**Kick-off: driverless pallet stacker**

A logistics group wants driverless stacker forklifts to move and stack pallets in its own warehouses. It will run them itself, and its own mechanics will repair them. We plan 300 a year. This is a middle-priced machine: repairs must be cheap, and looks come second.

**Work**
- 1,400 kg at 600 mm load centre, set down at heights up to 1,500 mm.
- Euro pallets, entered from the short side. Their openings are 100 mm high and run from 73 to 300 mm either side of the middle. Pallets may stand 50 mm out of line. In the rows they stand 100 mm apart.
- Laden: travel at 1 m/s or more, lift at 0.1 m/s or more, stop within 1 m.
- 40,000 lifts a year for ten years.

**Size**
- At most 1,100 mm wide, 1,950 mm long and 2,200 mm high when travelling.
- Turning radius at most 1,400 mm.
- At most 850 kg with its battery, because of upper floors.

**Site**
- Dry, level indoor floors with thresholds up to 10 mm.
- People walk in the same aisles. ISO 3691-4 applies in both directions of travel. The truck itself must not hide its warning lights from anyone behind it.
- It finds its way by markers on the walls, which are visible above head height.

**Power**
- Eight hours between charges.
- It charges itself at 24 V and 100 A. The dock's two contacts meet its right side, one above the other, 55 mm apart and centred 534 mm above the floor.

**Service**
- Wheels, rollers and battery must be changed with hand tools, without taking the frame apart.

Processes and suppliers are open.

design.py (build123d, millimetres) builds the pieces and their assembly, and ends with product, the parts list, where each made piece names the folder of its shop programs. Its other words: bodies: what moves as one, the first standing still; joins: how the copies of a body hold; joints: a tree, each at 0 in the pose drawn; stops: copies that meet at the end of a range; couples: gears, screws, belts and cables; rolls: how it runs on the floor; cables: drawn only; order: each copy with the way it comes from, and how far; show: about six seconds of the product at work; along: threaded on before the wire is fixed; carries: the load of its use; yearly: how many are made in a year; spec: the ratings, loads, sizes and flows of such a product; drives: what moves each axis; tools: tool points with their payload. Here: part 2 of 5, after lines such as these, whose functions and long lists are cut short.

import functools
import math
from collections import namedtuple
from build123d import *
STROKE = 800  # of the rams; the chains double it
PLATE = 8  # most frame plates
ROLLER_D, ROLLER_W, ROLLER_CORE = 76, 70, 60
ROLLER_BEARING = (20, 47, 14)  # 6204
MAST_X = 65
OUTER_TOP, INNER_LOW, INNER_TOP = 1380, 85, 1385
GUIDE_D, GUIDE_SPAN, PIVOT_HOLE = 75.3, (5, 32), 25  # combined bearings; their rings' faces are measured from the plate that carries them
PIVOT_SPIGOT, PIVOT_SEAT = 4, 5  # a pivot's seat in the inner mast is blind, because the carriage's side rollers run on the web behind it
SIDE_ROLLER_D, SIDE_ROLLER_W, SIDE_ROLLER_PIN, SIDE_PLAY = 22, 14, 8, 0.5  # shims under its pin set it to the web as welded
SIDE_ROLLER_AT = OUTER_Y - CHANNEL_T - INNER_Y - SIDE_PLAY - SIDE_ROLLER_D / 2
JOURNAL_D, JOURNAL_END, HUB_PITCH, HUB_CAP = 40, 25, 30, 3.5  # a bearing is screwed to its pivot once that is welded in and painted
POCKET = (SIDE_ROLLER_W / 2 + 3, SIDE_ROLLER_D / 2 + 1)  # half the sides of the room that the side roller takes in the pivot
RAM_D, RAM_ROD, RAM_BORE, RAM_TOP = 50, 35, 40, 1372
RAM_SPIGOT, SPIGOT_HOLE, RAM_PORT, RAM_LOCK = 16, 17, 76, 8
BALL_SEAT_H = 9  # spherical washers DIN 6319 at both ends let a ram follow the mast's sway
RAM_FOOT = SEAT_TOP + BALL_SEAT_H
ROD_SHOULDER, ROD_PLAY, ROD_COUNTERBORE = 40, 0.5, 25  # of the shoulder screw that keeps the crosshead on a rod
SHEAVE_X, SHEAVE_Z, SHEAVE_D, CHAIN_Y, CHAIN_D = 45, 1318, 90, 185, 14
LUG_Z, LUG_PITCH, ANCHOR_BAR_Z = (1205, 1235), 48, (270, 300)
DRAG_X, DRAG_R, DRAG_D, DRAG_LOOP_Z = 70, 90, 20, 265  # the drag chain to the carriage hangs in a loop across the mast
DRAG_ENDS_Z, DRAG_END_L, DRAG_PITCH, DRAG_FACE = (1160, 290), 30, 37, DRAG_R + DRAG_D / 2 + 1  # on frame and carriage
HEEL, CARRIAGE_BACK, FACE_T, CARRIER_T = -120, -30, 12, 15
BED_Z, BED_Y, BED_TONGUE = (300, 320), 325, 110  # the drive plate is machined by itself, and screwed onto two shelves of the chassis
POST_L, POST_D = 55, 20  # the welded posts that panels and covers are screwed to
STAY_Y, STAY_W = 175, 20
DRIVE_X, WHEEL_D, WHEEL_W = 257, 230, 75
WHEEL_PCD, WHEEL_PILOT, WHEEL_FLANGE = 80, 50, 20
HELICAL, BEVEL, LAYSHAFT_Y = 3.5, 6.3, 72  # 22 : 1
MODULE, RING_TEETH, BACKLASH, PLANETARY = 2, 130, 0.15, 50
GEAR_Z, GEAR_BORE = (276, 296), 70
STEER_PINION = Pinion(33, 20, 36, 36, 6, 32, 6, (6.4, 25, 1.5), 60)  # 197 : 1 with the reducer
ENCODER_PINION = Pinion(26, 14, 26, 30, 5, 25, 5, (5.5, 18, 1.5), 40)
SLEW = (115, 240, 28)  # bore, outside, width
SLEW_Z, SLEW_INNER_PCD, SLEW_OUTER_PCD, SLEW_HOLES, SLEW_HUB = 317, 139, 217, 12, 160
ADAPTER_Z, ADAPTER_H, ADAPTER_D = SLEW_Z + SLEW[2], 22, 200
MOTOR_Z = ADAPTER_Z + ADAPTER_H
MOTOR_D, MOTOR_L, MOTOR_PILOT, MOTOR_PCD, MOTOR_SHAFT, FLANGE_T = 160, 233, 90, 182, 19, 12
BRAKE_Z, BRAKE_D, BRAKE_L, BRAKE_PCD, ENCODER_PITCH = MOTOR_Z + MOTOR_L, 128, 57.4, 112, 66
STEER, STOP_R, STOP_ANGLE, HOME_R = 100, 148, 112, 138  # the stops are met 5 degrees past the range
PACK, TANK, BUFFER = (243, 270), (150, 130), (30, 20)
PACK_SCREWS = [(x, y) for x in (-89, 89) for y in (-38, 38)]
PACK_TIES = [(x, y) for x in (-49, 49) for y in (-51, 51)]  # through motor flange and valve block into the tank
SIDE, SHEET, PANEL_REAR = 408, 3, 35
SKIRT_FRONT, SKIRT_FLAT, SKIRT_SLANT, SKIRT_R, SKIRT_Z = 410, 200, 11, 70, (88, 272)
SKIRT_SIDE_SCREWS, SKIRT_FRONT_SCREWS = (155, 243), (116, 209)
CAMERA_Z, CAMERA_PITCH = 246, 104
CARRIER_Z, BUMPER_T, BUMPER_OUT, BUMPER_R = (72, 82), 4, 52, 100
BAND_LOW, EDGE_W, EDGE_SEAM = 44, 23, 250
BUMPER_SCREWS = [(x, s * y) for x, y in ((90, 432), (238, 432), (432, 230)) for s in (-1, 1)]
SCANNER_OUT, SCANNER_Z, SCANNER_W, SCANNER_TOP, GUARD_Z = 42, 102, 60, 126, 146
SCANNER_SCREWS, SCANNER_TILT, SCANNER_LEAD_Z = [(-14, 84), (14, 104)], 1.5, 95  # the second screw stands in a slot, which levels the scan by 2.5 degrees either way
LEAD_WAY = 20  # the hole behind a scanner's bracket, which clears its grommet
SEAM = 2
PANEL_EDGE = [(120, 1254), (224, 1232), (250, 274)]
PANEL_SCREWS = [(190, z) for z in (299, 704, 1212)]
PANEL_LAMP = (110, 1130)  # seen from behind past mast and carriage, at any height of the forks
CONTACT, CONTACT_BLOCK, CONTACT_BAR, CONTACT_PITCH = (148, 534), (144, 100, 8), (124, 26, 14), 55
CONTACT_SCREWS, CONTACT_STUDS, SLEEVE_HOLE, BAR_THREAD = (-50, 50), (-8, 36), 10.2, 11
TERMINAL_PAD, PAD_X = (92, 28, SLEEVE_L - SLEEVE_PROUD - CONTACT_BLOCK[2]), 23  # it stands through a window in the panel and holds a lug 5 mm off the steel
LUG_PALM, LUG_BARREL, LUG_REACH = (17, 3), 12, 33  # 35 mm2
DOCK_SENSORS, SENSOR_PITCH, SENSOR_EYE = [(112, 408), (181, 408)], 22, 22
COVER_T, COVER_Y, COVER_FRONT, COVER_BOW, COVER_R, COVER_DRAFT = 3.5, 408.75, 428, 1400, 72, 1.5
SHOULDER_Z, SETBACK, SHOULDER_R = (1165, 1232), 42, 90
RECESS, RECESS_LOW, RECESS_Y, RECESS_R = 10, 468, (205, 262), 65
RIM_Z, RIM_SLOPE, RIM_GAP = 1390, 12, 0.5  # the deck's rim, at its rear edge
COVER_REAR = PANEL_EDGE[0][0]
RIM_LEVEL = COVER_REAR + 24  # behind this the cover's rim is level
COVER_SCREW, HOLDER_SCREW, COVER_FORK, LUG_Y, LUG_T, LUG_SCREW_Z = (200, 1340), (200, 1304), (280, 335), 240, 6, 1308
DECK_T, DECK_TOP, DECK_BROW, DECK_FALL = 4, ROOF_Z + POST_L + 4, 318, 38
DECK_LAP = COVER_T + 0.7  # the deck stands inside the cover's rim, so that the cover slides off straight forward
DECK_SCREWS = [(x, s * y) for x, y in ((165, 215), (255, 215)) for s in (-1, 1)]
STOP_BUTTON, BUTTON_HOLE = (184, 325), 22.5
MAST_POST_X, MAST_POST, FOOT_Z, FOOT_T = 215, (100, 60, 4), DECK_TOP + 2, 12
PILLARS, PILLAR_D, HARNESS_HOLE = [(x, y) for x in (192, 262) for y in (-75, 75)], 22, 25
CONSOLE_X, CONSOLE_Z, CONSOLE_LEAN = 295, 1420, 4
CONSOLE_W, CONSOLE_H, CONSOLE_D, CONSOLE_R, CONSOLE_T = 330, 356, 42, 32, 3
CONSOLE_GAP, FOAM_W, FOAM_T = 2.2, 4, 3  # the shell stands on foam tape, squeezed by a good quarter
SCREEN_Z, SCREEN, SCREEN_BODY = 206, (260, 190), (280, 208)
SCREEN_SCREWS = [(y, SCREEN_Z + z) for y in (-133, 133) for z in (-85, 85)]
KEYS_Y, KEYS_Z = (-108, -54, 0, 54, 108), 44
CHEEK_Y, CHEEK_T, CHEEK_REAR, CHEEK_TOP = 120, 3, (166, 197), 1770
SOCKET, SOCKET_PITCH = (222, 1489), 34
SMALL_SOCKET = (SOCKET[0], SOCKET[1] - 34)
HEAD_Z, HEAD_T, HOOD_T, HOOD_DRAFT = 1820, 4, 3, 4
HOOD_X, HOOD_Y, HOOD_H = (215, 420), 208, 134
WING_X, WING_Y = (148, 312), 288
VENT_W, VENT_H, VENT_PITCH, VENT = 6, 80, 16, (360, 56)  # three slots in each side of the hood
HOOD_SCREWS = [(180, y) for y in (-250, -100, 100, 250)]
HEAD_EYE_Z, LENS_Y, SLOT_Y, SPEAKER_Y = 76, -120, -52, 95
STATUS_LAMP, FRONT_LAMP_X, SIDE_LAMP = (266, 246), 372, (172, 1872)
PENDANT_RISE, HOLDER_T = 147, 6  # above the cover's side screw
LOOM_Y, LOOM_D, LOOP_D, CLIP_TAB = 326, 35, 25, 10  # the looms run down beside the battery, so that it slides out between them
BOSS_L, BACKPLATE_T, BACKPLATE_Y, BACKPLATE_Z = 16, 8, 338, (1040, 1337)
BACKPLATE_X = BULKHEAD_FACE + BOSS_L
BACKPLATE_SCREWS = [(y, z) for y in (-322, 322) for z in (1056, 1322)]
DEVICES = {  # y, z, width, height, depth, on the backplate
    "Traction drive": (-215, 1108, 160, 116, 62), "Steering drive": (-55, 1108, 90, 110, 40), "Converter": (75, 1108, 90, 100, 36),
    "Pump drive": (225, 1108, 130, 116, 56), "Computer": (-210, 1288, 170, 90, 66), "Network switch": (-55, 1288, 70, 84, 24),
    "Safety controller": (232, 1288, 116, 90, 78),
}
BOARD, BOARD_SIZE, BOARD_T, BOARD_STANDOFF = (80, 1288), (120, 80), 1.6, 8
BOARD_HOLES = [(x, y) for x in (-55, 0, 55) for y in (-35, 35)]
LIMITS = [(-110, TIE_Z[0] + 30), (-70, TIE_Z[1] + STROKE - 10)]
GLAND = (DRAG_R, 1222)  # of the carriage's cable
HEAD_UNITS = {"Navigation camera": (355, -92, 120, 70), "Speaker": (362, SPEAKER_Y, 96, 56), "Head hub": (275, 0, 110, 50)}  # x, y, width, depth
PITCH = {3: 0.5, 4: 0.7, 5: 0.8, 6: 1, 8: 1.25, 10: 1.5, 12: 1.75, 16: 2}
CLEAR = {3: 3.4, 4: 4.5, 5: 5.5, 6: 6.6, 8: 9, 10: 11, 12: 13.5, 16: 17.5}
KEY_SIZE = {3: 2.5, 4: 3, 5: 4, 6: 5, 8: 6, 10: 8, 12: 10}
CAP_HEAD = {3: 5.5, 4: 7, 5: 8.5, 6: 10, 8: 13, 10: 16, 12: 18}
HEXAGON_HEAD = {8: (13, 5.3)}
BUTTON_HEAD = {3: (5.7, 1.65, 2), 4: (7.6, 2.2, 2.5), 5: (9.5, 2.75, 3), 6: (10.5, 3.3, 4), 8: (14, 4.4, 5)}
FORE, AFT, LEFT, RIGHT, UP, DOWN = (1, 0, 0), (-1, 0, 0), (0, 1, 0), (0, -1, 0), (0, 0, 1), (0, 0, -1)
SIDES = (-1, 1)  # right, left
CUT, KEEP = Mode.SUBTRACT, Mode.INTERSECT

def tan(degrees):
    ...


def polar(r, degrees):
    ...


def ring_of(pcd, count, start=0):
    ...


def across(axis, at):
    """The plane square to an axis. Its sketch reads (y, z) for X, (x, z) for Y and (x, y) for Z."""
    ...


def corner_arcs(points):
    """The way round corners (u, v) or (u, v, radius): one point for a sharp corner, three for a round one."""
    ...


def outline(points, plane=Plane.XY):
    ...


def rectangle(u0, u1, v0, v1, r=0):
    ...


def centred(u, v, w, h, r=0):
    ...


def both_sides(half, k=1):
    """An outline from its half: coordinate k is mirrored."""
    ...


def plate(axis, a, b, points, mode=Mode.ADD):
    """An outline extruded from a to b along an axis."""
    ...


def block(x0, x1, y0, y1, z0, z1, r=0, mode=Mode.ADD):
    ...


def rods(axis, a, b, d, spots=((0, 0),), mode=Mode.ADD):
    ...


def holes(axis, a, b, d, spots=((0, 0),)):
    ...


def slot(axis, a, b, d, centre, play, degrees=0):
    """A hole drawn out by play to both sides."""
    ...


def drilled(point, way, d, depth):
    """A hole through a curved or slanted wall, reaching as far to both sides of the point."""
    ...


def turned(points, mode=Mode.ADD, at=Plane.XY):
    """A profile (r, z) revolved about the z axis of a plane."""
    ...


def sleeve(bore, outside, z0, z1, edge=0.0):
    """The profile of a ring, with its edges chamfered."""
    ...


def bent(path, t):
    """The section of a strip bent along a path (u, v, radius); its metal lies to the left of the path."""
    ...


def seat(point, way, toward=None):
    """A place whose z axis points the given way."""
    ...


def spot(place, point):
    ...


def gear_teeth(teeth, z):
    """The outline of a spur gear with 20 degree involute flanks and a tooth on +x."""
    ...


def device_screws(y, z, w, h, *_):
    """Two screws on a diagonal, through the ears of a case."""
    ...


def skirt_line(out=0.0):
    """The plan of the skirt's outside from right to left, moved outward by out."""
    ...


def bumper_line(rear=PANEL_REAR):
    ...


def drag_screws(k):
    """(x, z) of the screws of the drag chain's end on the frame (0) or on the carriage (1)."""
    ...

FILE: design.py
def make_drag_bracket():
    root, front, low, (bar_low, bar_top) = CARRIAGE_BACK + 50, DRAG_X + 26, DRAG_ENDS_Z[1], ANCHOR_BAR_Z
    span = ("Y", -DRAG_FACE - PLATE, -DRAG_FACE)
    with BuildPart() as bracket:
        plate(*span, [(root, bar_low), (DRAG_X - 10, bar_low, 10), (front, low, 6), (front, low + DRAG_END_L, 6), (DRAG_X - 28, low + DRAG_END_L, 10), (root, bar_top)])
        holes(*span, 5, drag_screws(1))
    return bracket.part


# ==== Steering

def make_ring_gear():
    (low, top), bore = GEAR_Z, GEAR_BORE / 2
    with BuildPart() as gear:
        extrude(gear_teeth(RING_TEETH, low), top - low, dir=UP)
        turned([(0, top), (SLEW_HUB / 2, top), (SLEW_HUB / 2, SLEW_Z - 1), (SLEW_HUB / 2 - 1, SLEW_Z), (SLEW[0] / 2 - 0.02, SLEW_Z),
                (SLEW[0] / 2 - 0.02, SLEW_Z + 5), (SLEW[0] / 2 - 1, SLEW_Z + 6), (0, SLEW_Z + 6)])
        turned([(0, low), (bore + 1, low), (bore, low + 1), (bore, SLEW_Z + 6), (0, SLEW_Z + 6)], CUT)
        holes("Z", low, SLEW_Z, CLEAR[8], ring_of(SLEW_INNER_PCD, SLEW_HOLES, 15))
    return gear.part


def keyway(gear):
    """How far from the axis a keyway DIN 6885 reaches in the shaft and in the hub."""
    return gear.bore / 2 - gear.key / 2 - 0.5, gear.bore / 2 + gear.key / 2 - 0.2


def pinion_of(gear):
    width = GEAR_Z[1] - GEAR_Z[0]
    with BuildPart() as pinion:
        extrude(gear_teeth(gear.teeth, 0), width, dir=UP)
        rods("Z", width, gear.length, gear.hub)
        holes("Z", 0, gear.length, gear.bore)
        block(0, keyway(gear)[1], -gear.key / 2, gear.key / 2, 0, gear.length, mode=CUT)
    return pinion.part


def make_pinion():
    return pinion_of(STEER_PINION)


def make_encoder_pinion():
    return pinion_of(ENCODER_PINION)


def make_motor_adapter():
    r, spigot, bore = ADAPTER_D / 2, SLEW[0] / 2 - 0.02, MOTOR_PILOT / 2
    bolts = ring_of(SLEW_INNER_PCD, SLEW_HOLES, 15)
    with BuildPart() as adapter:
        turned([(bore, -6), (spigot - 1, -6), (spigot, -5), (spigot, 0), (SLEW_HUB / 2, 0), (SLEW_HUB / 2, 3), (r - 1, 3), (r, 4), (r, ADAPTER_H - 1),
                (r - 1, ADAPTER_H), (bore + 0.8, ADAPTER_H), (bore, ADAPTER_H - 0.8)])
        holes("Z", 0, ADAPTER_H, CLEAR[8], bolts)
        holes("Z", ADAPTER_H - 9, ADAPTER_H, 15, bolts)
        holes("Z", 0, ADAPTER_H, 8, ring_of(MOTOR_PCD, 4, 45))
    return adapter.part


def make_backplate():
    span = ("X", BACKPLATE_X, BACKPLATE_X + BACKPLATE_T)
    with BuildPart() as backplate:
        plate(*span, rectangle(-BACKPLATE_Y, BACKPLATE_Y, *BACKPLATE_Z, 6))
        holes(*span, CLEAR[6], BACKPLATE_SCREWS)
        holes(*span, 5, [at for size in DEVICES.values() for at in device_screws(*size)])
        holes(*span, 3, [(BOARD[0] + y, BOARD[1] + z) for y, z in BOARD_HOLES])
        holes(*span, 36, [GLAND])
        holes(*span, 22, [LIMITS[1]])
    return backplate.part


def make_interface_board():
    """Switches the lamps, the precharge relay and the charge contactor."""
    with BuildPart() as board:
        plate("Z", 0, BOARD_T, centred(0, 0, *BOARD_SIZE))
        holes("Z", 0, BOARD_T, 3.2, BOARD_HOLES)
    return board.part


# ==== Skirt and bumper

def scanner_place(s):
    """Straight out from the middle of the skirt's corner."""
    corner = corner_arcs(skirt_line())[1][1]
    return Pos(corner.X, -s * corner.Y, SCANNER_Z) * Rot(0, 0, s * (90 + SKIRT_SLANT) / 2) * Pos(SCANNER_OUT, 0, 0)


def make_skirt():
    front = ("X", SKIRT_FRONT - SHEET, SKIRT_FRONT)
    with BuildPart() as skirt:
        plate("Z", *SKIRT_Z, bent(skirt_line(), SHEET))
        holes("Y", -SIDE, SIDE, CLEAR[8], [(MAST_X, z) for z in SKIRT_SIDE_SCREWS])
        holes(*front, CLEAR[8], [(s * STAY_Y, z) for s in SIDES for z in SKIRT_FRONT_SCREWS])
        plate(*front, centred(0, CAMERA_Z, 86, 22, 9), CUT)
        holes(*front, 3, [(s * CAMERA_PITCH / 2, CAMERA_Z) for s in SIDES])
        for s in SIDES:
            drilled(spot(scanner_place(s), (-SCANNER_OUT, 0, SCANNER_LEAD_Z)), scanner_place(s).x_axis.direction, LEAD_WAY, 10)  # for the scanners' leads
    return skirt.part


def corner_wing(reach, half):
    """A plate that hugs the right corner of the skirt and reaches out over the scanner."""
    nose = [spot(scanner_place(-1), (reach, s * half, 0))[:2] for s in SIDES]
    tail = [(SKIRT_FRONT - (y - SKIRT_FLAT) * tan(SKIRT_SLANT), -y) for y in (250, 350)]
    plate("Z", 0, SHEET, [(200, -SIDE), (200, -SIDE - 16, 6), (300, -SIDE - 22, 30), (*nose[0], 12), (*nose[1], 12), (tail[1][0] + 24, tail[1][1], 30),
                          (tail[0][0] + 16, tail[0][1], 6), tail[0], skirt_line()[1]])


def make_scanner_roof():
    """Ends well inside the safety edge, which so meets an obstacle first."""
    with BuildPart() as roof:
        corner_wing(31, 34)
    return roof.part


def make_scanner_guard():
    with BuildPart() as guard:
        corner_wing(-4, 50)
        notch = [spot(scanner_place(-1), (x, y, 0))[:2] for x, y, _ in centred(0, 0, SCANNER_W + 6, SCANNER_W + 6)]
        plate("Z", 0, SHEET, [(*p, 3) for p in notch], CUT)
    return guard.part


BRACKET_BACK = SCANNER_W / 2 + 8 + SHEET


def make_scanner_bracket():
    y, (pivot, lock) = SCANNER_W / 2 + SHEET, SCANNER_SCREWS
    with BuildPart() as bracket:
        plate("Z", 72, SCANNER_TOP, bent([(24, y), (-BRACKET_BACK, y, 7), (-BRACKET_BACK, -y, 7), (24, -y)], SHEET))
        holes("Y", -y, y, CLEAR[4], [pivot])
        slot("Y", -y, y, CLEAR[4], lock, SCANNER_TILT, math.degrees(math.atan2(lock[1] - pivot[1], lock[0] - pivot[0])) + 90)
        holes("X", -BRACKET_BACK, 0, 12, [(0, SCANNER_LEAD_Z)])
    return bracket.part


def make_bumper_plate():
    span = ("Z", CARRIER_Z[1], CARRIER_Z[1] + BUMPER_T)
    with BuildPart() as bumper:
        plate(*span, bumper_line() + skirt_line(-SHEET + 1)[::-1])
        holes(*span, CLEAR[8], BUMPER_SCREWS)
    return bumper.part


def make_bumper_band():
    with BuildPart() as band:
        plate("Z", BAND_LOW, CARRIER_Z[1], bent(bumper_line(), SHEET))
    return band.part


def safety_edge(path):
    with BuildPart() as edge:
        plate("Z", BAND_LOW, CARRIER_Z[1], bent(path[::-1], EDGE_W))
        start = Vector(*path[0][:2])
        outer = [e for e in edge.edges() if abs(e.tangent_at(0.5).Z) < 0.5 and e.length > EDGE_W + 1 or e.geom_type == GeomType.CIRCLE]
        inner = outline([*path, (-1000, path[-1][1]), (-1000, start.Y)] if len(path) > 2 else [*path, (path[1][0], 0), (start.X, 0)]).faces()[0]
        fillet([e for e in outer if inner.distance_to((e.position_at(0.5).X, e.position_at(0.5).Y, 0)) > EDGE_W - 1], 13)
    return edge.part


def make_front_edge():
    return safety_edge(bumper_line(rear=EDGE_SEAM + SEAM))


def make_side_edge():
    return safety_edge([(PANEL_REAR, -SIDE - BUMPER_OUT), (EDGE_SEAM - SEAM, -SIDE - BUMPER_OUT)])


# ==== Side panels and charging contacts

def side_panel():
    wing, notch, foot = PANEL_EDGE
    plate("Y", 0, SHEET, [(PANEL_REAR, foot[1]), foot, (*notch, 10), wing, (PANEL_REAR, wing[1], 8)])
    holes("Y", 0, SHEET, CLEAR[6], PANEL_SCREWS)
    holes("Y", 0, SHEET, BUTTON_HOLE, [PANEL_LAMP])


def make_left_panel():
    with BuildPart() as panel:
        side_panel()
    return panel.part


def make_right_panel():
    x, z = CONTACT
    with BuildPart() as panel:
        side_panel()
        holes("Y", 0, SHEET, CLEAR[5], [(x + u, z) for u in CONTACT_SCREWS])
        for s in SIDES:
            plate("Y", 0, SHEET, centred(x + PAD_X, z + s * CONTACT_PITCH / 2, TERMINAL_PAD[0] + 2, TERMINAL_PAD[1] + 2, 5), CUT)
        holes("Y", 0, SHEET, CLEAR[3], [(u + s * SENSOR_PITCH / 2, v) for u, v in DOCK_SENSORS for s in SIDES])
        for u, v in DOCK_SENSORS:
            plate("Y", 0, SHEET, centred(u, v + SENSOR_EYE, 26, 12, 3), CUT)
    return panel.part


def make_contact_block():
    w, h, t = CONTACT_BLOCK
    with BuildPart() as insulator:
        plate("Z", 0, t, centred(0, 0, w, h, 8))
        holes("Z", 0, t, CLEAR[5], [(u, 0) for u in CONTACT_SCREWS])
        holes("Z", 0, t, SLEEVE_HOLE, [(u, s * CONTACT_PITCH / 2) for u in CONTACT_STUDS for s in SIDES])  # brass sleeves carry the clamp and the current
    return insulator.part


def make_terminal_pad():
    w, h, t = TERMINAL_PAD
    with BuildPart() as pad:
        plate("Z", -t, 0, centred(PAD_X, 0, w, h, 4))
        holes("Z", -t, 0, SLEEVE_HOLE, [(u, 0) for u in CONTACT_STUDS])
    return pad.part


def make_contact_bar():
    w, h, t = CONTACT_BAR
    with BuildPart() as bar:
        with BuildSketch():
            SlotOverall(w, h)
        extrude(amount=t)
        holes("Z", 0, BAR_THREAD, 6, [(u, 0) for u in CONTACT_STUDS])
        holes("Z", 0, BAR_THREAD + 1.5, 5, [(u, 0) for u in CONTACT_STUDS])  # flat-bottomed
    return bar.part


# ==== Red cover and deck, vacuum-formed

BOW_AXIS = Plane((COVER_FRONT - COVER_BOW, 0, 0), FORE, UP)  # the front is bowed about this upright
RIM = Pos(COVER_REAR, 0, RIM_Z) * Rot(0, RIM_SLOPE, 0)


def bowed(points, mode=Mode.ADD):
    """A side view (x, z), swept along the bow of the front."""
    face = outline(points, Plane.XZ).rotate(Axis(BOW_AXIS.origin, UP), -30)
    revolve(face, Axis(BOW_AXIS.origin, UP), 60, mode=mode)


def cover_side(x, inset=0.0):
    """Half the cover's width; it is COVER_Y at the side screws."""
    return COVER_Y - inset - (x - COVER_SCREW[0]) * tan(COVER_DRAFT)


def side_place(s, x, z, inset=0.0):
    """On a side of the cover, with z pointing out of it and y up."""
    return Pos(x, s * cover_side(x, inset), z) * Rot(0, 0, -s * COVER_DRAFT) * seat((0, 0, 0), (0, s, 0), (-s, 0, 0))


@functools.cache
def cover_form(inset, low=0, high=1450, rear=0):
    """The solid inside the cover's skin, less inset."""
    front, (z0, z1) = COVER_FRONT - inset, SHOULDER_Z
    slope = math.degrees(math.atan2(SETBACK, z1 - z0))
    drop = inset * tan(slope / 2)
    with BuildPart() as form:
        bowed([(rear - 100, low), (front, low), (front, z0 - drop, SHOULDER_R - inset), (front - SETBACK, z1 - drop, SHOULDER_R / 3 + inset),
               (front - SETBACK, high), (rear - 100, high)])
        plate("Z", low, high, both_sides([(x, cover_side(x, inset)) for x in (rear, 500)]), KEEP)
        fillet([e for e in form.edges() if abs(e.center().Y) > cover_side(e.center().X, inset) - 1 and e.bounding_box().min.X > 200], COVER_R - inset)
        add(cover_recess(inset), mode=CUT)
    return form.part


def cover_recess(inset):
    """The shield-shaped panel sunk into the front; its flanks lean by 45 degrees."""
    floor = COVER_FRONT - RECESS - inset

    def shield(x):
        grow = x - COVER_FRONT + 10 + inset * math.sqrt(2)
        lean = (RECESS_Y[1] - RECESS_Y[0]) / (SHOULDER_Z[1] - RECESS_LOW)
        return outline(both_sides([(RECESS_Y[0] + grow * (1 - lean), RECESS_LOW - grow, RECESS_R + grow), (RECESS_Y[1] + grow, SHOULDER_Z[1])], 0), across("X", x))

    with BuildPart() as recess:
        loft([shield(floor - 35), shield(COVER_FRONT + 5)], ruled=True)
        bowed([(200, 0), (floor, 0), (floor, 1400), (200, 1400)], CUT)
        bottom = min(recess.faces().filter_by(GeomType.CYLINDER), key=lambda f: -f.area)
        fillet([e for e in bottom.edges() if e.center().Z < SHOULDER_Z[1] - 1], 8 + inset)
    return recess.part


def cover_edge():
    """What is trimmed from each side of the cover, as (x, z)."""
    wing, notch, foot = PANEL_EDGE
    return [(wing[0] - 40, wing[1] + SEAM + 9), (notch[0] + SEAM, notch[1] + SEAM, 12), (foot[0] + SEAM + 1, foot[1] - 40), (wing[0] - 40, foot[1] - 40)]


def cover_rim(x):
    return RIM_Z - RIM_GAP / math.cos(math.radians(RIM_SLOPE)) - (x - COVER_REAR) * tan(RIM_SLOPE)


def band_place(y, inset=0.0):
    """On the cover's upper band, with x pointing out of it."""
    r = COVER_BOW - SETBACK
    return Pos(BOW_AXIS.origin) * Rot(0, 0, math.degrees(math.asin(y / r))) * Pos(r - inset, 0, 0)


def make_front_cover():
    low = PANEL_EDGE[2][1]
    with BuildPart() as cover:
        add(cover_form(0))
        add(cover_form(COVER_T, -10, 1460, -10), mode=CUT)
        plate("Y", -500, 500, [(COVER_REAR, low), (500, low), (500, cover_rim(500)), (RIM_LEVEL, cover_rim(RIM_LEVEL)), (COVER_REAR, cover_rim(RIM_LEVEL))], KEEP)
        plate("Y", -500, 500, cover_edge(), CUT)
        for s in SIDES:
            place, side = band_place(s * LUG_Y), side_place(s, *COVER_SCREW)
            drilled(side.position, side.z_axis.direction, CLEAR[6], 10)
            drilled(spot(place, (0, 0, LUG_SCREW_Z)), place.x_axis.direction, CLEAR[6], 10)
        holder = side_place(-1, *HOLDER_SCREW)
        drilled(holder.position, holder.z_axis.direction, CLEAR[6], 10)
    return cover.part


def make_cover_fork():  # glued inside the cover
    r = POST_D / 2 + 0.5
    with BuildPart() as fork:
        plate("Z", 0, 10, both_sides([(-20, r + 4), (-20, 28, 3), (26, 28, 5)]) + [(-10, -r), (r, -r, 9), (r, r, 9), (-10, r)])
    return fork.part


def band_plan(inset, z):
    """The plan of the cover's upper band in the plane of the deck's rim."""
    run = math.cos(math.radians(RIM_SLOPE))
    front, r = (COVER_FRONT - SETBACK - COVER_REAR) / run - inset, COVER_BOW - SETBACK - inset
    with BuildSketch(Plane.XY.offset(z)) as plan:
        with Locations((front - r, 0)):
            Circle(r)
        Polygon(*both_sides([(x, -cover_side(COVER_REAR + x * run, inset)) for x in (inset, 400)]), align=None, mode=KEEP)
        fillet(plan.vertices().group_by(Axis.X)[-1] if len(plan.vertices()) == 4 else plan.vertices().group_by(Axis.X)[-2], COVER_R - inset)
        fillet(plan.vertices().group_by(Axis.X)[0], 36 - inset)
    return plan.sketch


@functools.cache
def deck_form(inset, below=0):
    """The solid inside the deck's skin, less inset, standing on the plane of its rim."""
    top, brow = DECK_TOP - inset, DECK_BROW - inset * tan(DECK_FALL / 2)
    side = DECK_LAP + inset / math.cos(math.radians(RIM_SLOPE)) - below * tan(RIM_SLOPE)
    with BuildPart() as roof:
        bowed([(0, 1250), (brow + 140, 1250), (brow + 140, top - 140 * tan(DECK_FALL)), (brow, top, 50 - inset), (0, top)])
    with BuildPart() as form:
        extrude(band_plan(side, -below), 75 + below, taper=RIM_SLOPE)
        add(roof.part.moved(RIM.inverse()), mode=KEEP)
        skin = [f for f in form.faces() if f.bounding_box().min.Z > 0.1]
        rim = [e for f in skin for e in f.edges() if sum(e in g.edges() for g in skin) == 1]
        fillet(rim, 14 - inset)
    return form.part


def deck_holes():
    """(x, y, diameter) of the upright holes through the deck's flat top."""
    return [*[(x, y, CLEAR[6]) for x, y in DECK_SCREWS], *[(x, y, PILLAR_D + 2) for x, y in PILLARS], (MAST_POST_X, 0, HARNESS_HOLE),
            *[(STOP_BUTTON[0], s * STOP_BUTTON[1], BUTTON_HOLE) for s in SIDES]]


def make_deck():
    with BuildPart() as deck:
        add(deck_form(0))
        add(deck_form(DECK_T, 2), mode=CUT)
        for x, y, d in deck_holes():
            drilled(spot(RIM.inverse(), (x, y, DECK_TOP)), RIM.inverse().z_axis.direction, d, 8)
    return deck.part


# ==== Sensor post, console and head

CONSOLE = Pos(CONSOLE_X, 0, CONSOLE_Z) * Rot(0, -CONSOLE_LEAN, 0)
POST_FOOT_TOP = FOOT_Z + FOOT_T
POST_CABLE_Z = 1600


def make_post_foot():
    span = ("Z", FOOT_Z, POST_FOOT_TOP)
    with BuildPart() as foot:
        plate(*span, both_sides([(156, 26, 4), (172, 26), (172, 100, 10), (284, 100, 10)]))
        holes(*span, 10, PILLARS)
        holes(*span, 40, [(MAST_POST_X, 0)])
    return foot.part


def make_sensor_post():
    w, h, t = MAST_POST
    with BuildPart() as post:
        plate("Z", POST_FOOT_TOP, HEAD_Z, centred(MAST_POST_X, 0, w, h, 2 * t))
        plate("Z", POST_FOOT_TOP, HEAD_Z, centred(MAST_POST_X, 0, w - 2 * t, h - 2 * t, t), CUT)
        holes("X", MAST_POST_X, MAST_POST_X + w, HARNESS_HOLE, [(0, POST_CABLE_Z)])
        holes("Y", -h, h, 16, [SOCKET])
    return post.part


def flange(a, b, reach):
    """Bends a flange in toward the post from the edge a to b (x, z) of the left console cheek."""
    a, b = Vector(a[0], CHEEK_Y, a[1]), Vector(b[0], CHEEK_Y, b[1])
    along = (b - a).normalized()
    section, r = Plane(a, Vector(LEFT).cross(along), along), 2 * CHEEK_T
    extrude(outline(bent([(r, -reach), (r, 0, r), (-1, 0)], CHEEK_T), section), (b - a).length, dir=along)


def make_left_cheek():
    r, (x0, x1), reach = 2 * CHEEK_T, CHEEK_REAR, CHEEK_Y - MAST_POST[1] / 2
    plate_x = lambda z: CONSOLE_X - SHEET / math.cos(math.radians(CONSOLE_LEAN)) - (z - CONSOLE_Z) * tan(CONSOLE_LEAN)
    low, top = Vector(x0 + r, CONSOLE_Z), Vector(x1 + r, CHEEK_TOP - r)
    rear = (top - low).normalized()
    with BuildPart() as cheek:
        plate("Y", CHEEK_Y - CHEEK_T, CHEEK_Y, [(low.X, low.Y), (plate_x(low.Y), low.Y), (plate_x(top.Y), top.Y), (top.X, top.Y)])
        flange(tuple(top - rear * 2)[:2], tuple(low + rear * 8)[:2], reach)
        flange((plate_x(CHEEK_TOP), top.Y), (top.X + 2, top.Y), reach)
        holes("Y", CHEEK_Y - CHEEK_T, CHEEK_Y, 20, [SOCKET])
        holes("Y", CHEEK_Y - CHEEK_T, CHEEK_Y, 3, [(SOCKET[0], SOCKET[1] + s * SOCKET_PITCH / 2) for s in SIDES])
    return cheek.part


def make_right_cheek():
    with BuildPart() as cheek:
        add(mirror(make_left_cheek(), Plane.XZ, mode=Mode.PRIVATE))
        holes("Y", -CHEEK_Y, CHEEK_T - CHEEK_Y, 8, [SMALL_SOCKET])  # M8 x 1
    return cheek.part


def make_console_plate():
    with BuildPart() as back:
        plate("X", -SHEET, 0, rectangle(-CONSOLE_W / 2, CONSOLE_W / 2, 0, CONSOLE_H, CONSOLE_R))
        holes("X", -SHEET, 0, CLEAR[5], SCREEN_SCREWS)
        holes("X", -SHEET, 0, 12, [(KEYS_Y[1], KEYS_Z)])  # for the key switch's lead
        holes("X", -SHEET, 0, 44, [(0, POST_CABLE_Z - CONSOLE_Z)])
    return back.part


def tub(plane, u0, u1, v0, v1, r, height, edge, draft, inset, below):
    """A drafted box with round corners and a round top edge, less inset."""
    side = inset / math.cos(math.radians(draft)) - below * tan(draft)
    with BuildPart() as form:
        extrude(outline(rectangle(u0 + side, u1 - side, v0 + side, v1 - side, r - side), plane.offset(-below)), height - inset + below, dir=plane.z_dir, taper=draft)
        fillet(form.faces().sort_by(Axis(plane.origin, plane.z_dir))[-1].edges(), edge - inset)
    return form.part


def console_form(inset, below=0):
    return tub(Plane.YZ, -CONSOLE_W / 2, CONSOLE_W / 2, 0, CONSOLE_H, CONSOLE_R, CONSOLE_D, 12, 6, inset, below)


SCREEN_WINDOW = centred(0, SCREEN_Z, SCREEN_BODY[0] + 0.6, SCREEN_BODY[1] + 0.6, 7.3)


def make_console_shell():
    face = ("X", CONSOLE_D - CONSOLE_T - 1, CONSOLE_D)
    with BuildPart() as shell:
        add(console_form(0, -CONSOLE_GAP))
        add(console_form(CONSOLE_T, 2), mode=CUT)
        plate(*face, SCREEN_WINDOW, CUT)
        holes(*face, BUTTON_HOLE, [(y, KEYS_Z) for y in KEYS_Y])
    return shell.part


def make_console_gasket():
    with BuildPart() as gasket:
        for inset, mode in ((0, Mode.ADD), (FOAM_W, CUT)):
            plate("X", 0, FOAM_T, centred(0, CONSOLE_H / 2, CONSOLE_W - 2 * inset, CONSOLE_H - 2 * inset, CONSOLE_R - inset), mode)
    return gasket.part


HEAD_FLOOR = HEAD_Z + HEAD_T
EAR_Y = WING_Y + 2 * HEAD_T + 4
LAMP_LEADS = [(FRONT_LAMP_X - 45, 0), *[(SIDE_LAMP[0] + 45, s * (WING_Y - 24)) for s in SIDES]]  # holes for the line lamps' leads


def head_screws(x, y, w, _):
    return [(x, y + s * (w / 2 + 7)) for s in SIDES]


def make_head_plate():
    span, (x, z) = ("Z", HEAD_Z, HEAD_FLOOR), SIDE_LAMP
    with BuildPart() as head:
        plate(*span, both_sides([(WING_X[0], WING_Y), (WING_X[1], WING_Y, 26), (WING_X[1], HOOD_Y, 4), (HOOD_X[1], HOOD_Y, 40)]))
        plate("X", WING_X[0], 2 * x - WING_X[0], bent([(-EAR_Y, z + 20), (-EAR_Y, HEAD_Z, 2 * HEAD_T + 2), (EAR_Y, HEAD_Z, 2 * HEAD_T + 2), (EAR_Y, z + 20)], HEAD_T))
        holes("Y", -EAR_Y, EAR_Y, CLEAR[6], [SIDE_LAMP])
        holes(*span, CLEAR[6], [(FRONT_LAMP_X, 0)])
        holes(*span, 36, [(MAST_POST_X, 0)])
        holes(*span, 10, LAMP_LEADS)
        holes(*span, 4, [at for size in HEAD_UNITS.values() for at in head_screws(*size)])
    return head.part


def hood_form(inset, below=0):
    with BuildPart() as form:
        add(tub(Plane.XY, *HOOD_X, -HOOD_Y, HOOD_Y, 40, HOOD_H, 14, HOOD_DRAFT, inset, below))
        add(tub(Plane.XY, *WING_X, -WING_Y, WING_Y, 26, POST_L + HOOD_T, 9, HOOD_DRAFT, inset, below))
    return form.part


def speaker_holes():
    return [(SPEAKER_Y + y, HEAD_EYE_Z + z) for pcd, count in ((0, 1), (22, 6), (44, 12), (66, 18)) for y, z in ring_of(pcd, count)]


HOOD_WINDOWS = [centred(LENS_Y, HEAD_EYE_Z, 48, 48, 24), centred(SLOT_Y, HEAD_EYE_Z, 16, 60, 8)]
HOOD_VENTS = [(VENT[0] + k * VENT_PITCH, VENT[1]) for k in (-1, 0, 1)]

def make_hood():
    front, wing = ("X", HOOD_X[1] - 20, HOOD_X[1]), ("Z", POST_L - 1, POST_L + HOOD_T)
    with BuildPart() as hood:
        add(hood_form(0, -RIM_GAP))
        add(hood_form(HOOD_T, 2), mode=CUT)
        for window in HOOD_WINDOWS:
            plate(*front, window, CUT)
        holes(*front, 6, speaker_holes())
        for at in HOOD_VENTS:
            slot("Y", -HOOD_Y, HOOD_Y, VENT_W, at, (VENT_H - VENT_W) / 2, 90)
        holes(*wing, CLEAR[6], HOOD_SCREWS)
        holes(*wing, BUTTON_HOLE, [(STATUS_LAMP[0], s * STATUS_LAMP[1]) for s in SIDES])
    return hood.part


def make_pendant_holder():
    low = HOLDER_SCREW[1] - COVER_SCREW[1]
    with BuildPart() as holder:
        plate("Z", 0, HOLDER_T, both_sides([(18, low - 12, 8), (18, PENDANT_RISE - 50, 10), (38, PENDANT_RISE - 30, 10), (38, PENDANT_RISE + 30, 10)], 0))
        holes("Z", 0, HOLDER_T, CLEAR[6], [(0, 0), (0, low)])
    return holder.part

# ==== Bought parts: fasteners and bearings

def screw_shank(d, length):
    return [(0, -length), (d / 2 - PITCH[d] / 2, -length), (d / 2, PITCH[d] / 2 - length), (d / 2, 0)]


def hexagon(flats):
    return [polar(flats / math.sqrt(3), 30 + 60 * k) for k in range(6)]


@functools.cache
def make_cap_screw(d, length):  # ISO 4762
    r = CAP_HEAD[d] / 2
    with BuildPart() as screw:
        turned([*screw_shank(d, length), (r, 0), (r, 0.9 * d), (r - 0.1 * d, d), (0, d)])
        plate("Z", 0.45 * d, d, hexagon(KEY_SIZE[d]), CUT)
    return screw.part


@functools.cache
def make_button_screw(d, length):  # ISO 7380
    head, h, key = BUTTON_HEAD[d]
    with BuildPart() as screw:
        turned([*screw_shank(d, length), (head / 2, 0), (head / 2, 0.2 * h), (0.36 * head, 0.8 * h, 0.4 * head), (0.2 * head, h), (0, h)])
        plate("Z", 0.4 * h, h, hexagon(key), CUT)
    return screw.part


def make_hexagon_screw(d, length):  # ISO 4017
    with BuildPart() as screw:
        turned([*screw_shank(d, length), (0, 0)])
        plate("Z", 0, HEXAGON_HEAD[d][1], hexagon(HEXAGON_HEAD[d][0]))
    return screw.part


def make_rod_screw():  # ISO 7379 16 x 40, M12
    top = ROD_SHOULDER + 10
    with BuildPart() as screw:
        turned([*screw_shank(12, 18), (8, 0), (8, ROD_SHOULDER), (12, ROD_SHOULDER), (12, top - 1), (11, top), (0, top)])
        plate("Z", top - 6.6, top, hexagon(8), CUT)
    return screw.part


@functools.cache
def make_set_screw(d, length):  # ISO 4026
    with BuildPart() as screw:
        turned([*screw_shank(d, length), (0, 0)])
        plate("Z", -0.4 * d, 0, hexagon(d / 2), CUT)
    return screw.part


def make_nut(d, flats, h):
    with BuildPart() as nut:
        plate("Z", 0, h, hexagon(flats))
        holes("Z", 0, h, d)
    return nut.part


@functools.cache
def make_ring(bore, outside, h, edge=0.0):
    """A washer, shim, bush, spacer, dowel or bearing ring."""
    with BuildPart() as ring:
        turned(sleeve(bore, outside, 0, h, edge))
    return ring.part


def make_grommet(hole, bore, t):
    """Pushed into a panel that reaches from z = 0 down to -t; a tapered barb holds it."""
    r, lip = hole / 2, hole / 2 + 2
    with BuildPart() as grommet:
        turned([(bore / 2, 2, 0.4), (lip, 2, 0.8), (lip, 0, 0.8), (r, 0), (r, -t), (r + 0.7, -t), (r - 0.5, -t - 3), (bore / 2, -t - 3, 0.4)])
    return grommet.part


def make_circlip(groove, outside, t):  # DIN 471
    with BuildPart() as clip:
        turned(sleeve(groove, outside, 0, t))
        block(-6, 6, -groove / 2 - 4.5, -groove / 2, 0, t, 1.5)
        block(-1.5, 1.5, -outside, 0, 0, t, mode=CUT)
    return clip.part


def make_cable_clip(d):
    """Its screw stands on the z axis, clear of the loop, so that a straight driver reaches it; the cables run along y."""
    centre = [(d / 2 + CLIP_TAB, d / 2 + 1.5)]
    with BuildPart() as clip:
        block(-8, centre[0][0], -7.5, 7.5, 0, 2)
        rods("Y", -7.5, 7.5, d + 3.2, [(centre[0][0], centre[0][1] + 0.1)])
        holes("Y", -7.5, 7.5, d, centre)
        holes("Z", 0, 2, CLEAR[6])
    return clip.part


def make_cable_gland():  # M16 x 1.5
    with BuildPart() as gland:
        turned([(0, -8), (8, -8), (8, 0), (7.6, 0), (7.6, 7), (10.6, 7), (10.6, 25, 3), (0, 25)])
        plate("Z", 0, 3.5, hexagon(19))
        holes("Z", -8, 25, 9.2)
    return gland.part


def make_spring_pin(d, length):  # ISO 8752
    with BuildPart() as pin:
        turned(sleeve(0.6 * d, d, 0, length, 0.05 * d))
        block(0, d, -0.1 * d, 0.1 * d, 0, length, mode=CUT)
    return pin.part


def make_key(gear):  # DIN 6885 A
    floor = keyway(gear)[0]
    with BuildPart() as key:
        plate("X", floor, floor + gear.key, centred(0, gear.length / 2, gear.key, gear.key_length, gear.key / 2))
    return key.part


def make_cable_lug():
    """Its palm lies on z = 0; the cable leaves toward +x."""
    (w, t), r = LUG_PALM, LUG_BARREL / 2
    with BuildPart() as lug:
        plate("Z", 0, t, [(-w / 2, -w / 2, w / 2), (11, -w / 2), (LUG_REACH - 13, -3), (LUG_REACH - 13, 3), (11, w / 2), (-w / 2, w / 2, w / 2)])
        rods("X", LUG_REACH - 17, LUG_REACH, LUG_BARREL, [(0, r + 0.1)])
        holes("X", LUG_REACH - 15, LUG_REACH, 8.2, [(0, r + 0.1)])
        holes("Z", 0, t, 6.4)
    return lug.part


def make_drag_end():
    """Lies on z = 0; the cable runs through it along y."""
    with BuildPart() as end:
        plate("Z", 0, 3, centred(0, 0, DRAG_PITCH + 11, DRAG_END_L - 10, 4))
        plate("Y", -DRAG_END_L / 2, DRAG_END_L / 2, rectangle(-13, 13, 0, DRAG_D + 4))
        plate("Y", -DRAG_END_L / 2, DRAG_END_L / 2, centred(0, DRAG_FACE - DRAG_R, 16, 14, 2), CUT)
        holes("Z", 0, 3, CLEAR[5], pair(DRAG_PITCH))
    return end.part


def make_roller_pivot():
    near, spigot, r = GUIDE_SPAN[0], PIVOT_HOLE / 2 - 0.1, JOURNAL_D / 2 - 0.01
    w, h = (side + 0.2 for side in POCKET)
    with BuildPart() as pivot:
        turned([(0, -PIVOT_SPIGOT), (spigot - 1, -PIVOT_SPIGOT), (spigot, 1 - PIVOT_SPIGOT), (spigot, 0), (23, 0), (23, near), (r, near), (r, JOURNAL_END - 1),
                (r - 1, JOURNAL_END), (0, JOURNAL_END)])
        block(-w, w, -h, h, SIDE_ROLLER_AT - h, JOURNAL_END, mode=CUT)
        holes("Z", JOURNAL_END - 12, JOURNAL_END, 4, pair(HUB_PITCH))
    return pivot.part


def make_roller_hub():
    """Inner ring, row of rollers and the cap that carries the side roller's pin."""
    (near, far), bore, w, (cheek, h) = GUIDE_SPAN, JOURNAL_D / 2, SIDE_ROLLER_W / 2 + 0.1, POCKET
    with BuildPart() as hub:
        turned([(0, JOURNAL_END), (bore, JOURNAL_END), (bore, near + 0.1), (23, near + 0.1), (23, near + 4), (28, near + 4), (28, far - 4), (23, far - 4), (23, far - 1),
                (0, far - 1)])
        block(-cheek, cheek, -h, h, SIDE_ROLLER_AT - SIDE_ROLLER_PIN, JOURNAL_END)
        block(-w, w, -h, h, 0, far, mode=CUT)
        rods("X", -w, w, SIDE_ROLLER_PIN, [(0, SIDE_ROLLER_AT)])
        holes("Z", JOURNAL_END, far, CLEAR[4], pair(HUB_PITCH))
        holes("Z", JOURNAL_END + HUB_CAP, far, BUTTON_HEAD[4][0] + 0.6, pair(HUB_PITCH))
    return hub.part


def make_mast_roller():
    (near, far), r = GUIDE_SPAN, GUIDE_D / 2
    with BuildPart() as roller:
        turned([(23.05, near), (r, near, 1.5), (r, far, 1.5), (23.05, far), (23.05, far - 3.95), (28.05, far - 3.95), (28.05, near + 3.95), (23.05, near + 3.95)])
    return roller.part


def make_roller_core():
    r, end, bore = ROLLER_CORE / 2, ROLLER_W / 2, ROLLER_BEARING[1] / 2 - 0.007  # N7, for the turning outer rings
    inner = end - ROLLER_BEARING[2]
    with BuildPart() as core:
        turned(both_sides([(20, inner), (bore, inner), (bore, end - 0.5), (bore + 0.5, end), (r - 1, end), (r, end - 1)]))
    return core.part


def make_roller_tyre():
    with BuildPart() as tyre:
        turned(both_sides([(ROLLER_CORE / 2, ROLLER_W / 2 - 1), (ROLLER_D / 2, ROLLER_W / 2 - 1, 3)]))
    return tyre.part


# ==== Bought parts: lift

RAM_L, GLAND_L, PISTON_L = RAM_TOP - RAM_FOOT, 45, 25
PISTON_LOW = RAM_L - GLAND_L - PISTON_L - STROKE
ROD_END = INNER_TOP - BALL_SEAT_H - RAM_FOOT


def make_ram_barrel():
    r, bore, low = RAM_D / 2, RAM_BORE / 2, -BALL_SEAT_H - 15
    with BuildPart() as barrel:
        turned([(0, low), (RAM_SPIGOT / 2 - 1, low), (RAM_SPIGOT / 2 - 0.05, low + 1), (RAM_SPIGOT / 2 - 0.05, 0), (r, 0), (r, RAM_L - 2), (r - 2, RAM_L),
                (RAM_ROD / 2 + 0.04, RAM_L), (RAM_ROD / 2 + 0.04, RAM_L - GLAND_L), (bore, RAM_L - GLAND_L), (bore, PISTON_LOW), (bore - 3, PISTON_LOW),
                (bore - 3, 25), (0, 25)])
        rods("X", bore, r + 30, 24, [(0, RAM_PORT)])  # hose-burst valve
        holes("X", 0, r + 20, 8, [(0, RAM_PORT)])
    return barrel.part


def make_ram_rod():
    r, piston = RAM_ROD / 2, RAM_BORE / 2 - 0.04
    with BuildPart() as rod:
        turned([(0, PISTON_LOW), (piston, PISTON_LOW), (piston, PISTON_LOW + PISTON_L), (r, PISTON_LOW + PISTON_L), (r, ROD_END - 1), (r - 1, ROD_END), (0, ROD_END)])
        holes("Z", ROD_END - 28, ROD_END, 12)
    return rod.part


def make_cone_seat():  # DIN 6319 D for M16
    with BuildPart() as cone:
        turned([(9.5, 0), (15, 0), (15, 6.2), (13, 6.2), (9.5, 6.2 - 3.5 * tan(30))])
    return cone.part


def make_ball_washer():  # DIN 6319 C for M16, as it lies in its seat
    with BuildPart() as washer:
        turned(sleeve(17, 30, 3, BALL_SEAT_H))
        with Locations((0, 0, 24.1)):
            Sphere(22, mode=KEEP)
    return washer.part


ANCHOR_L, ANCHOR_HEAD = 90, 32
TAKE_UP = (3, 27)  # free thread above the lock nuts, on frame and carriage: it takes up 3% of chain stretch


def make_chain_anchor():
    with BuildPart() as anchor:
        turned([*screw_shank(16, ANCHOR_L), (0, 0)])
        plate("X", -11, 11, [(-14, 0), (14, 0), (14, ANCHOR_HEAD, 4), (-14, ANCHOR_HEAD, 4)])
        block(-11, 11, -CHAIN_D / 2 - 0.5, CHAIN_D / 2 + 0.5, 12, ANCHOR_HEAD, mode=CUT)
        rods("Y", -16, -CHAIN_D / 2 - 0.5, 7, [(0, 22)])
        rods("Y", CHAIN_D / 2 + 0.5, 16, 7, [(0, 22)])
    return anchor.part


PACK_PORT_Z = 200


def make_pack_block():
    with BuildPart() as manifold:
        block(-56, 56, -58, 58, 176, 232, 4)
        rods("Y", 58, 66, 22, [(0, PACK_PORT_Z)])  # hose ports
        rods("Y", -66, -58, 22, [(-32, PACK_PORT_Z)])
        rods("X", 56, 108, 34, [(0, 214)])  # coil of the lowering valve
        rods("Y", -72, -58, 20, [(20, 204)])  # relief valve
        holes("Z", 176, 232, CLEAR[6], PACK_TIES)
    return manifold.part


def make_pack_tank():
    """Holds 2.7 l; the rams draw 1.54 l."""
    w, d = TANK
    with BuildPart() as tank:
        plate("Z", 0, 6, centred(0, 0, w + 56, d, 16))
        plate("Z", 6, 176, centred(0, 0, w, d, 16))
        plate("Z", 9, 173, centred(0, 0, w - 6, d - 6, 13), CUT)
        rods("Z", 110, 173, 60)  # gear pump
        rods("Z", 163, 173, 14, PACK_TIES)
        holes("Z", 167, 176, 6, PACK_TIES)
        rods("X", w / 2 - 3, w / 2 + 16, 30, [(0, 155)])  # filler
        holes("Z", 0, 6, CLEAR[8], PACK_SCREWS)
    return tank.part


def make_buffer_stud():
    with BuildPart() as stud:
        turned([*screw_shank(8, 20), (BUFFER[0] / 2 - 0.3, 0), (BUFFER[0] / 2 - 0.3, 2), (0, 2)])
    return stud.part


def make_buffer_rubber():
    d, h = BUFFER
    with BuildPart() as rubber:
        turned([(0, 2), (d / 2, 2), (d / 2, h - 2), (6.2, h - 2), (6.2, h - 8), (0, h - 8)])
    return rubber.part


def make_buffer_top():
    d, h = BUFFER
    with BuildPart() as top:
        turned([(0, h - 8), (6.2, h - 8), (6.2, h - 2), (d / 2 - 0.3, h - 2), (d / 2 - 0.3, h), (4, h), (4, h - 7), (0, h - 7)])
    return top.part


def make_pack_motor():
    with BuildPart() as motor:
        block(-56, 56, -58, 58, 232, 240, 4)
        turned([(0, 240), (57, 240), (57, 385), (54, 385), (54, 410, 10), (0, 410)])
        holes("Z", 232, 240, CLEAR[6], PACK_TIES)
        rods("X", 50, 72, 14, [(s * 20, 365) for s in SIDES])
    return motor.part


# ==== Bought parts: drive unit, about the steering axis at floor level

AXLE_Z = WHEEL_D / 2
SPUR_Z, CASE_TOP = (242, 256), GEAR_Z[0] - 2
INPUT_R = LAYSHAFT_Y / (1 + HELICAL)
CROWN_R = 72
BEVEL_R = CROWN_R / BEVEL
SHAFT_BEARINGS_Y = (48, 101)
AXLE = Plane((0, 0, AXLE_Z), FORE, LEFT)


def make_gear_case():
    with BuildPart() as case:
        turned([(0, 43), (80, 43), (86, 49), (86, 102), (62, 124), (0, 124)], at=AXLE)
        plate("Y", 43, 104, [(-74, AXLE_Z + 30), (74, AXLE_Z + 30), (56, 236), (-56, 236)])
        rods("Z", 234, CASE_TOP, 170)
        rods("Z", 234, CASE_TOP, 130, [(0, LAYSHAFT_Y)])
        rods("Z", CASE_TOP, GEAR_Z[0], 170)
        turned(sleeve(0, GEAR_BORE - 0.06, GEAR_Z[0] - 1, GEAR_Z[0] + 34, 1))
        block(80, STOP_R - 2, -10, 10, CASE_TOP - 10, CASE_TOP)  # steering stop lug
        turned([(0, 40), (28, 40), (28, 48), (34, 48), (34, 67), (76, 67), (76, 100), (34, 100), (34, 120), (0, 120)], CUT, AXLE)
        holes("Z", 175, 205, 30, [(0, LAYSHAFT_Y)])
        holes("Z", 205, 240, 42, [(0, LAYSHAFT_Y)])
        holes("Z", 240, 258, 2 * (LAYSHAFT_Y - INPUT_R) + 6, [(0, LAYSHAFT_Y)])
        holes("Z", 240, GEAR_Z[0] + 10, 40)
        holes("Z", GEAR_Z[0] + 10, GEAR_Z[0] + 34, 55)
        holes("Z", 259, GEAR_Z[0], 8, ring_of(SLEW_INNER_PCD, SLEW_HOLES, 15))
    return case.part


def make_wheel_shaft():
    """With its hub flange and the crown wheel, whose teeth are left plain."""
    face = LAYSHAFT_Y + BEVEL_R + 0.2
    with BuildPart() as shaft:
        turned([(0, 10), (WHEEL_PILOT / 2 - 1, 10), (WHEEL_PILOT / 2 - 0.03, 11), (WHEEL_PILOT / 2 - 0.03, WHEEL_FLANGE), (52, WHEEL_FLANGE), (52, 38),
                (20, 38), (20, 67), (24, 67),
                (24, face + 4), (CROWN_R - 18, face + 4), (CROWN_R - 18, face), (CROWN_R, face), (CROWN_R, 98), (24, 98), (24, 101), (20, 101), (20, 119),
                (0, 119)], at=AXLE)
        holes("Y", WHEEL_FLANGE, 38, 12, [(x, AXLE_Z + z) for x, z in ring_of(WHEEL_PCD, 5, 90)])
    return shaft.part


def make_layshaft():
    """Helical wheel above and bevel pinion below, their teeth left plain."""
    with BuildPart() as shaft:
        turned([(0, AXLE_Z + CROWN_R - 17), (BEVEL_R - 2, AXLE_Z + CROWN_R - 17), (BEVEL_R, AXLE_Z + CROWN_R), (BEVEL_R, 205), (10, 205), (10, SPUR_Z[0]),
                (LAYSHAFT_Y - INPUT_R - 0.1, SPUR_Z[0]), (LAYSHAFT_Y - INPUT_R - 0.1, SPUR_Z[1]), (0, SPUR_Z[1])])
    return shaft.part


COUPLING_Z = (GEAR_Z[0] + 34, MOTOR_Z - 22)


def shaft_flat(d, z0, z1, mode):
    """The driving flat of a motor shaft."""
    block(d / 2 - 2.5, d / 2, -d / 2, d / 2, z0, z1, mode=mode)


def make_input_shaft():
    low, high = GEAR_Z[0] + 9.98, GEAR_Z[0] + 33.02  # a shoulder and a lock nut on either side of its bearing
    with BuildPart() as shaft:
        turned([(0, SPUR_Z[0]), (INPUT_R - 0.1, SPUR_Z[0]), (INPUT_R - 0.1, SPUR_Z[1] + 4), (15, SPUR_Z[1] + 4), (15, low - 3), (18, low - 3), (18, low), (15, low),
                (15, high), (18, high), (18, COUPLING_Z[1]), (0, COUPLING_Z[1])])
        holes("Z", *COUPLING_Z, MOTOR_SHAFT + 0.04)
        block(MOTOR_SHAFT / 2 - 2.48, MOTOR_SHAFT / 2 + 1, -8, 8, *COUPLING_Z)
    return shaft.part


def make_wheel_centre():
    r, w = WHEEL_D / 2 - 20, WHEEL_W / 2
    with BuildPart() as centre:
        turned([(WHEEL_PILOT / 2, 6), (62, 6, 6), (r - 10, -12, 6), (r - 10, -w), (r, -w), (r, w), (r - 10, w), (r - 10, WHEEL_FLANGE, 5),
                (WHEEL_PILOT / 2, WHEEL_FLANGE)], at=AXLE)
        holes("Y", 0, w, CLEAR[12], [(x, AXLE_Z + z) for x, z in ring_of(WHEEL_PCD, 5, 90)])
    return centre.part


def make_wheel_tread():
    with BuildPart() as tread:
        turned(both_sides([(WHEEL_D / 2 - 20, WHEEL_W / 2), (WHEEL_D / 2, WHEEL_W / 2 - 2, 6)]), at=AXLE)
    return tread.part


def make_slew_outer_ring():
    bolts = ring_of(SLEW_OUTER_PCD, SLEW_HOLES, 15)
    with BuildPart() as ring:
        turned([(89.05, 0), (SLEW[1] / 2 - 1, 0), (SLEW[1] / 2 - 0.02, 1), (SLEW[1] / 2 - 0.02, SLEW[2]), (89.05, SLEW[2]), (89.05, 22), (97.05, 14), (89.05, 6)])
        holes("Z", 0, SLEW[2], CLEAR[8], bolts)
        holes("Z", SLEW[2] - 8.6, SLEW[2], 14, bolts)
    return ring.part


def make_slew_inner_ring():
    with BuildPart() as ring:
        turned([(SLEW[0] / 2, 0), (89, 0), (89, 6), (97, 14), (89, 22), (89, SLEW[2]), (SLEW[0] / 2, SLEW[2])])
        holes("Z", 0, SLEW[2], CLEAR[8], ring_of(SLEW_INNER_PCD, SLEW_HOLES, 15))
    return ring.part


MOTOR_BORE, TERMINAL_Z = 96, 205


def make_motor_stator():
    r = MOTOR_D / 2
    with BuildPart() as stator:
        turned([(14, -5), (MOTOR_PILOT / 2 - 1, -5), (MOTOR_PILOT / 2 - 0.02, -4), (MOTOR_PILOT / 2 - 0.02, 0), (ADAPTER_D / 2, 0), (ADAPTER_D / 2, FLANGE_T),
                (r, FLANGE_T),
                (r, MOTOR_L, 8), (14, MOTOR_L), (14, MOTOR_L - 6), (26, MOTOR_L - 6), (26, MOTOR_L - 21), (r - 8, MOTOR_L - 21), (r - 8, 182), (MOTOR_BORE / 2, 182),
                (MOTOR_BORE / 2, 50), (r - 8, 50), (r - 8, 20), (26, 20), (26, 5), (14, 5)])
        block(r - 7, r + 26, -40, 40, TERMINAL_Z - 60, TERMINAL_Z, 5)
        holes("Z", 0, FLANGE_T, CLEAR[8], ring_of(MOTOR_PCD, 4, 45))
        holes("Z", MOTOR_L - 14, MOTOR_L, 6, ring_of(BRAKE_PCD, 3, 60))
    return stator.part


def make_motor_rotor():
    r, low, top = MOTOR_SHAFT / 2, COUPLING_Z[0] + 2 - MOTOR_Z, MOTOR_L + BRAKE_L
    with BuildPart() as rotor:
        turned([(0, low), (r - 1, low), (r, low + 1), (r, -6), (12.5, -6), (12.5, 20), (16, 20), (16, 50), (MOTOR_BORE / 2 - 0.5, 50),
                (MOTOR_BORE / 2 - 0.5, 182), (16, 182),
                (16, MOTOR_L - 21), (12.5, MOTOR_L - 21), (12.5, MOTOR_L), (r, MOTOR_L), (r, top - 4), (5, top - 4), (5, top + 22), (0, top + 22)])
        shaft_flat(MOTOR_SHAFT, low, -12, CUT)
        shaft_flat(MOTOR_SHAFT, MOTOR_L + 4, top, CUT)
    return rotor.part


def make_brake_body():
    with BuildPart() as body:
        turned(sleeve(34, BRAKE_D, 0, 7))
        rods("Z", 7, 15, 11, ring_of(BRAKE_PCD, 3, 60))
        turned(sleeve(34, BRAKE_D, 14.2, BRAKE_L, 1))
        holes("Z", 0, BRAKE_L, 6.4, ring_of(BRAKE_PCD, 3, 60))
        holes("Z", BRAKE_L - 10, BRAKE_L, 3, [(0, s * ENCODER_PITCH / 2) for s in SIDES])
    return body.part


def make_brake_disc():
    with BuildPart() as disc:
        turned([(MOTOR_SHAFT / 2 + 0.02, 7.1), (48, 7.1), (48, 14.1), (15, 14.1), (15, 27), (MOTOR_SHAFT / 2 + 0.02, 27)])
        block(MOTOR_SHAFT / 2 - 2.48, MOTOR_SHAFT / 2 + 1, -8, 8, 7.1, 27)
    return disc.part


def make_motor_encoder():
    with BuildPart() as encoder:
        plate("Z", 0, 2, centred(0, 0, 20, ENCODER_PITCH + 10, 4))
        turned([(0, 0), (27, 0), (27, 32, 3), (0, 32)])
        holes("Z", 0, 24, 10.1)
        holes("Z", 0, 2, CLEAR[3], [(0, s * ENCODER_PITCH / 2) for s in SIDES])
    return encoder.part


PINION_DROP = BED_Z[1] - GEAR_Z[0]
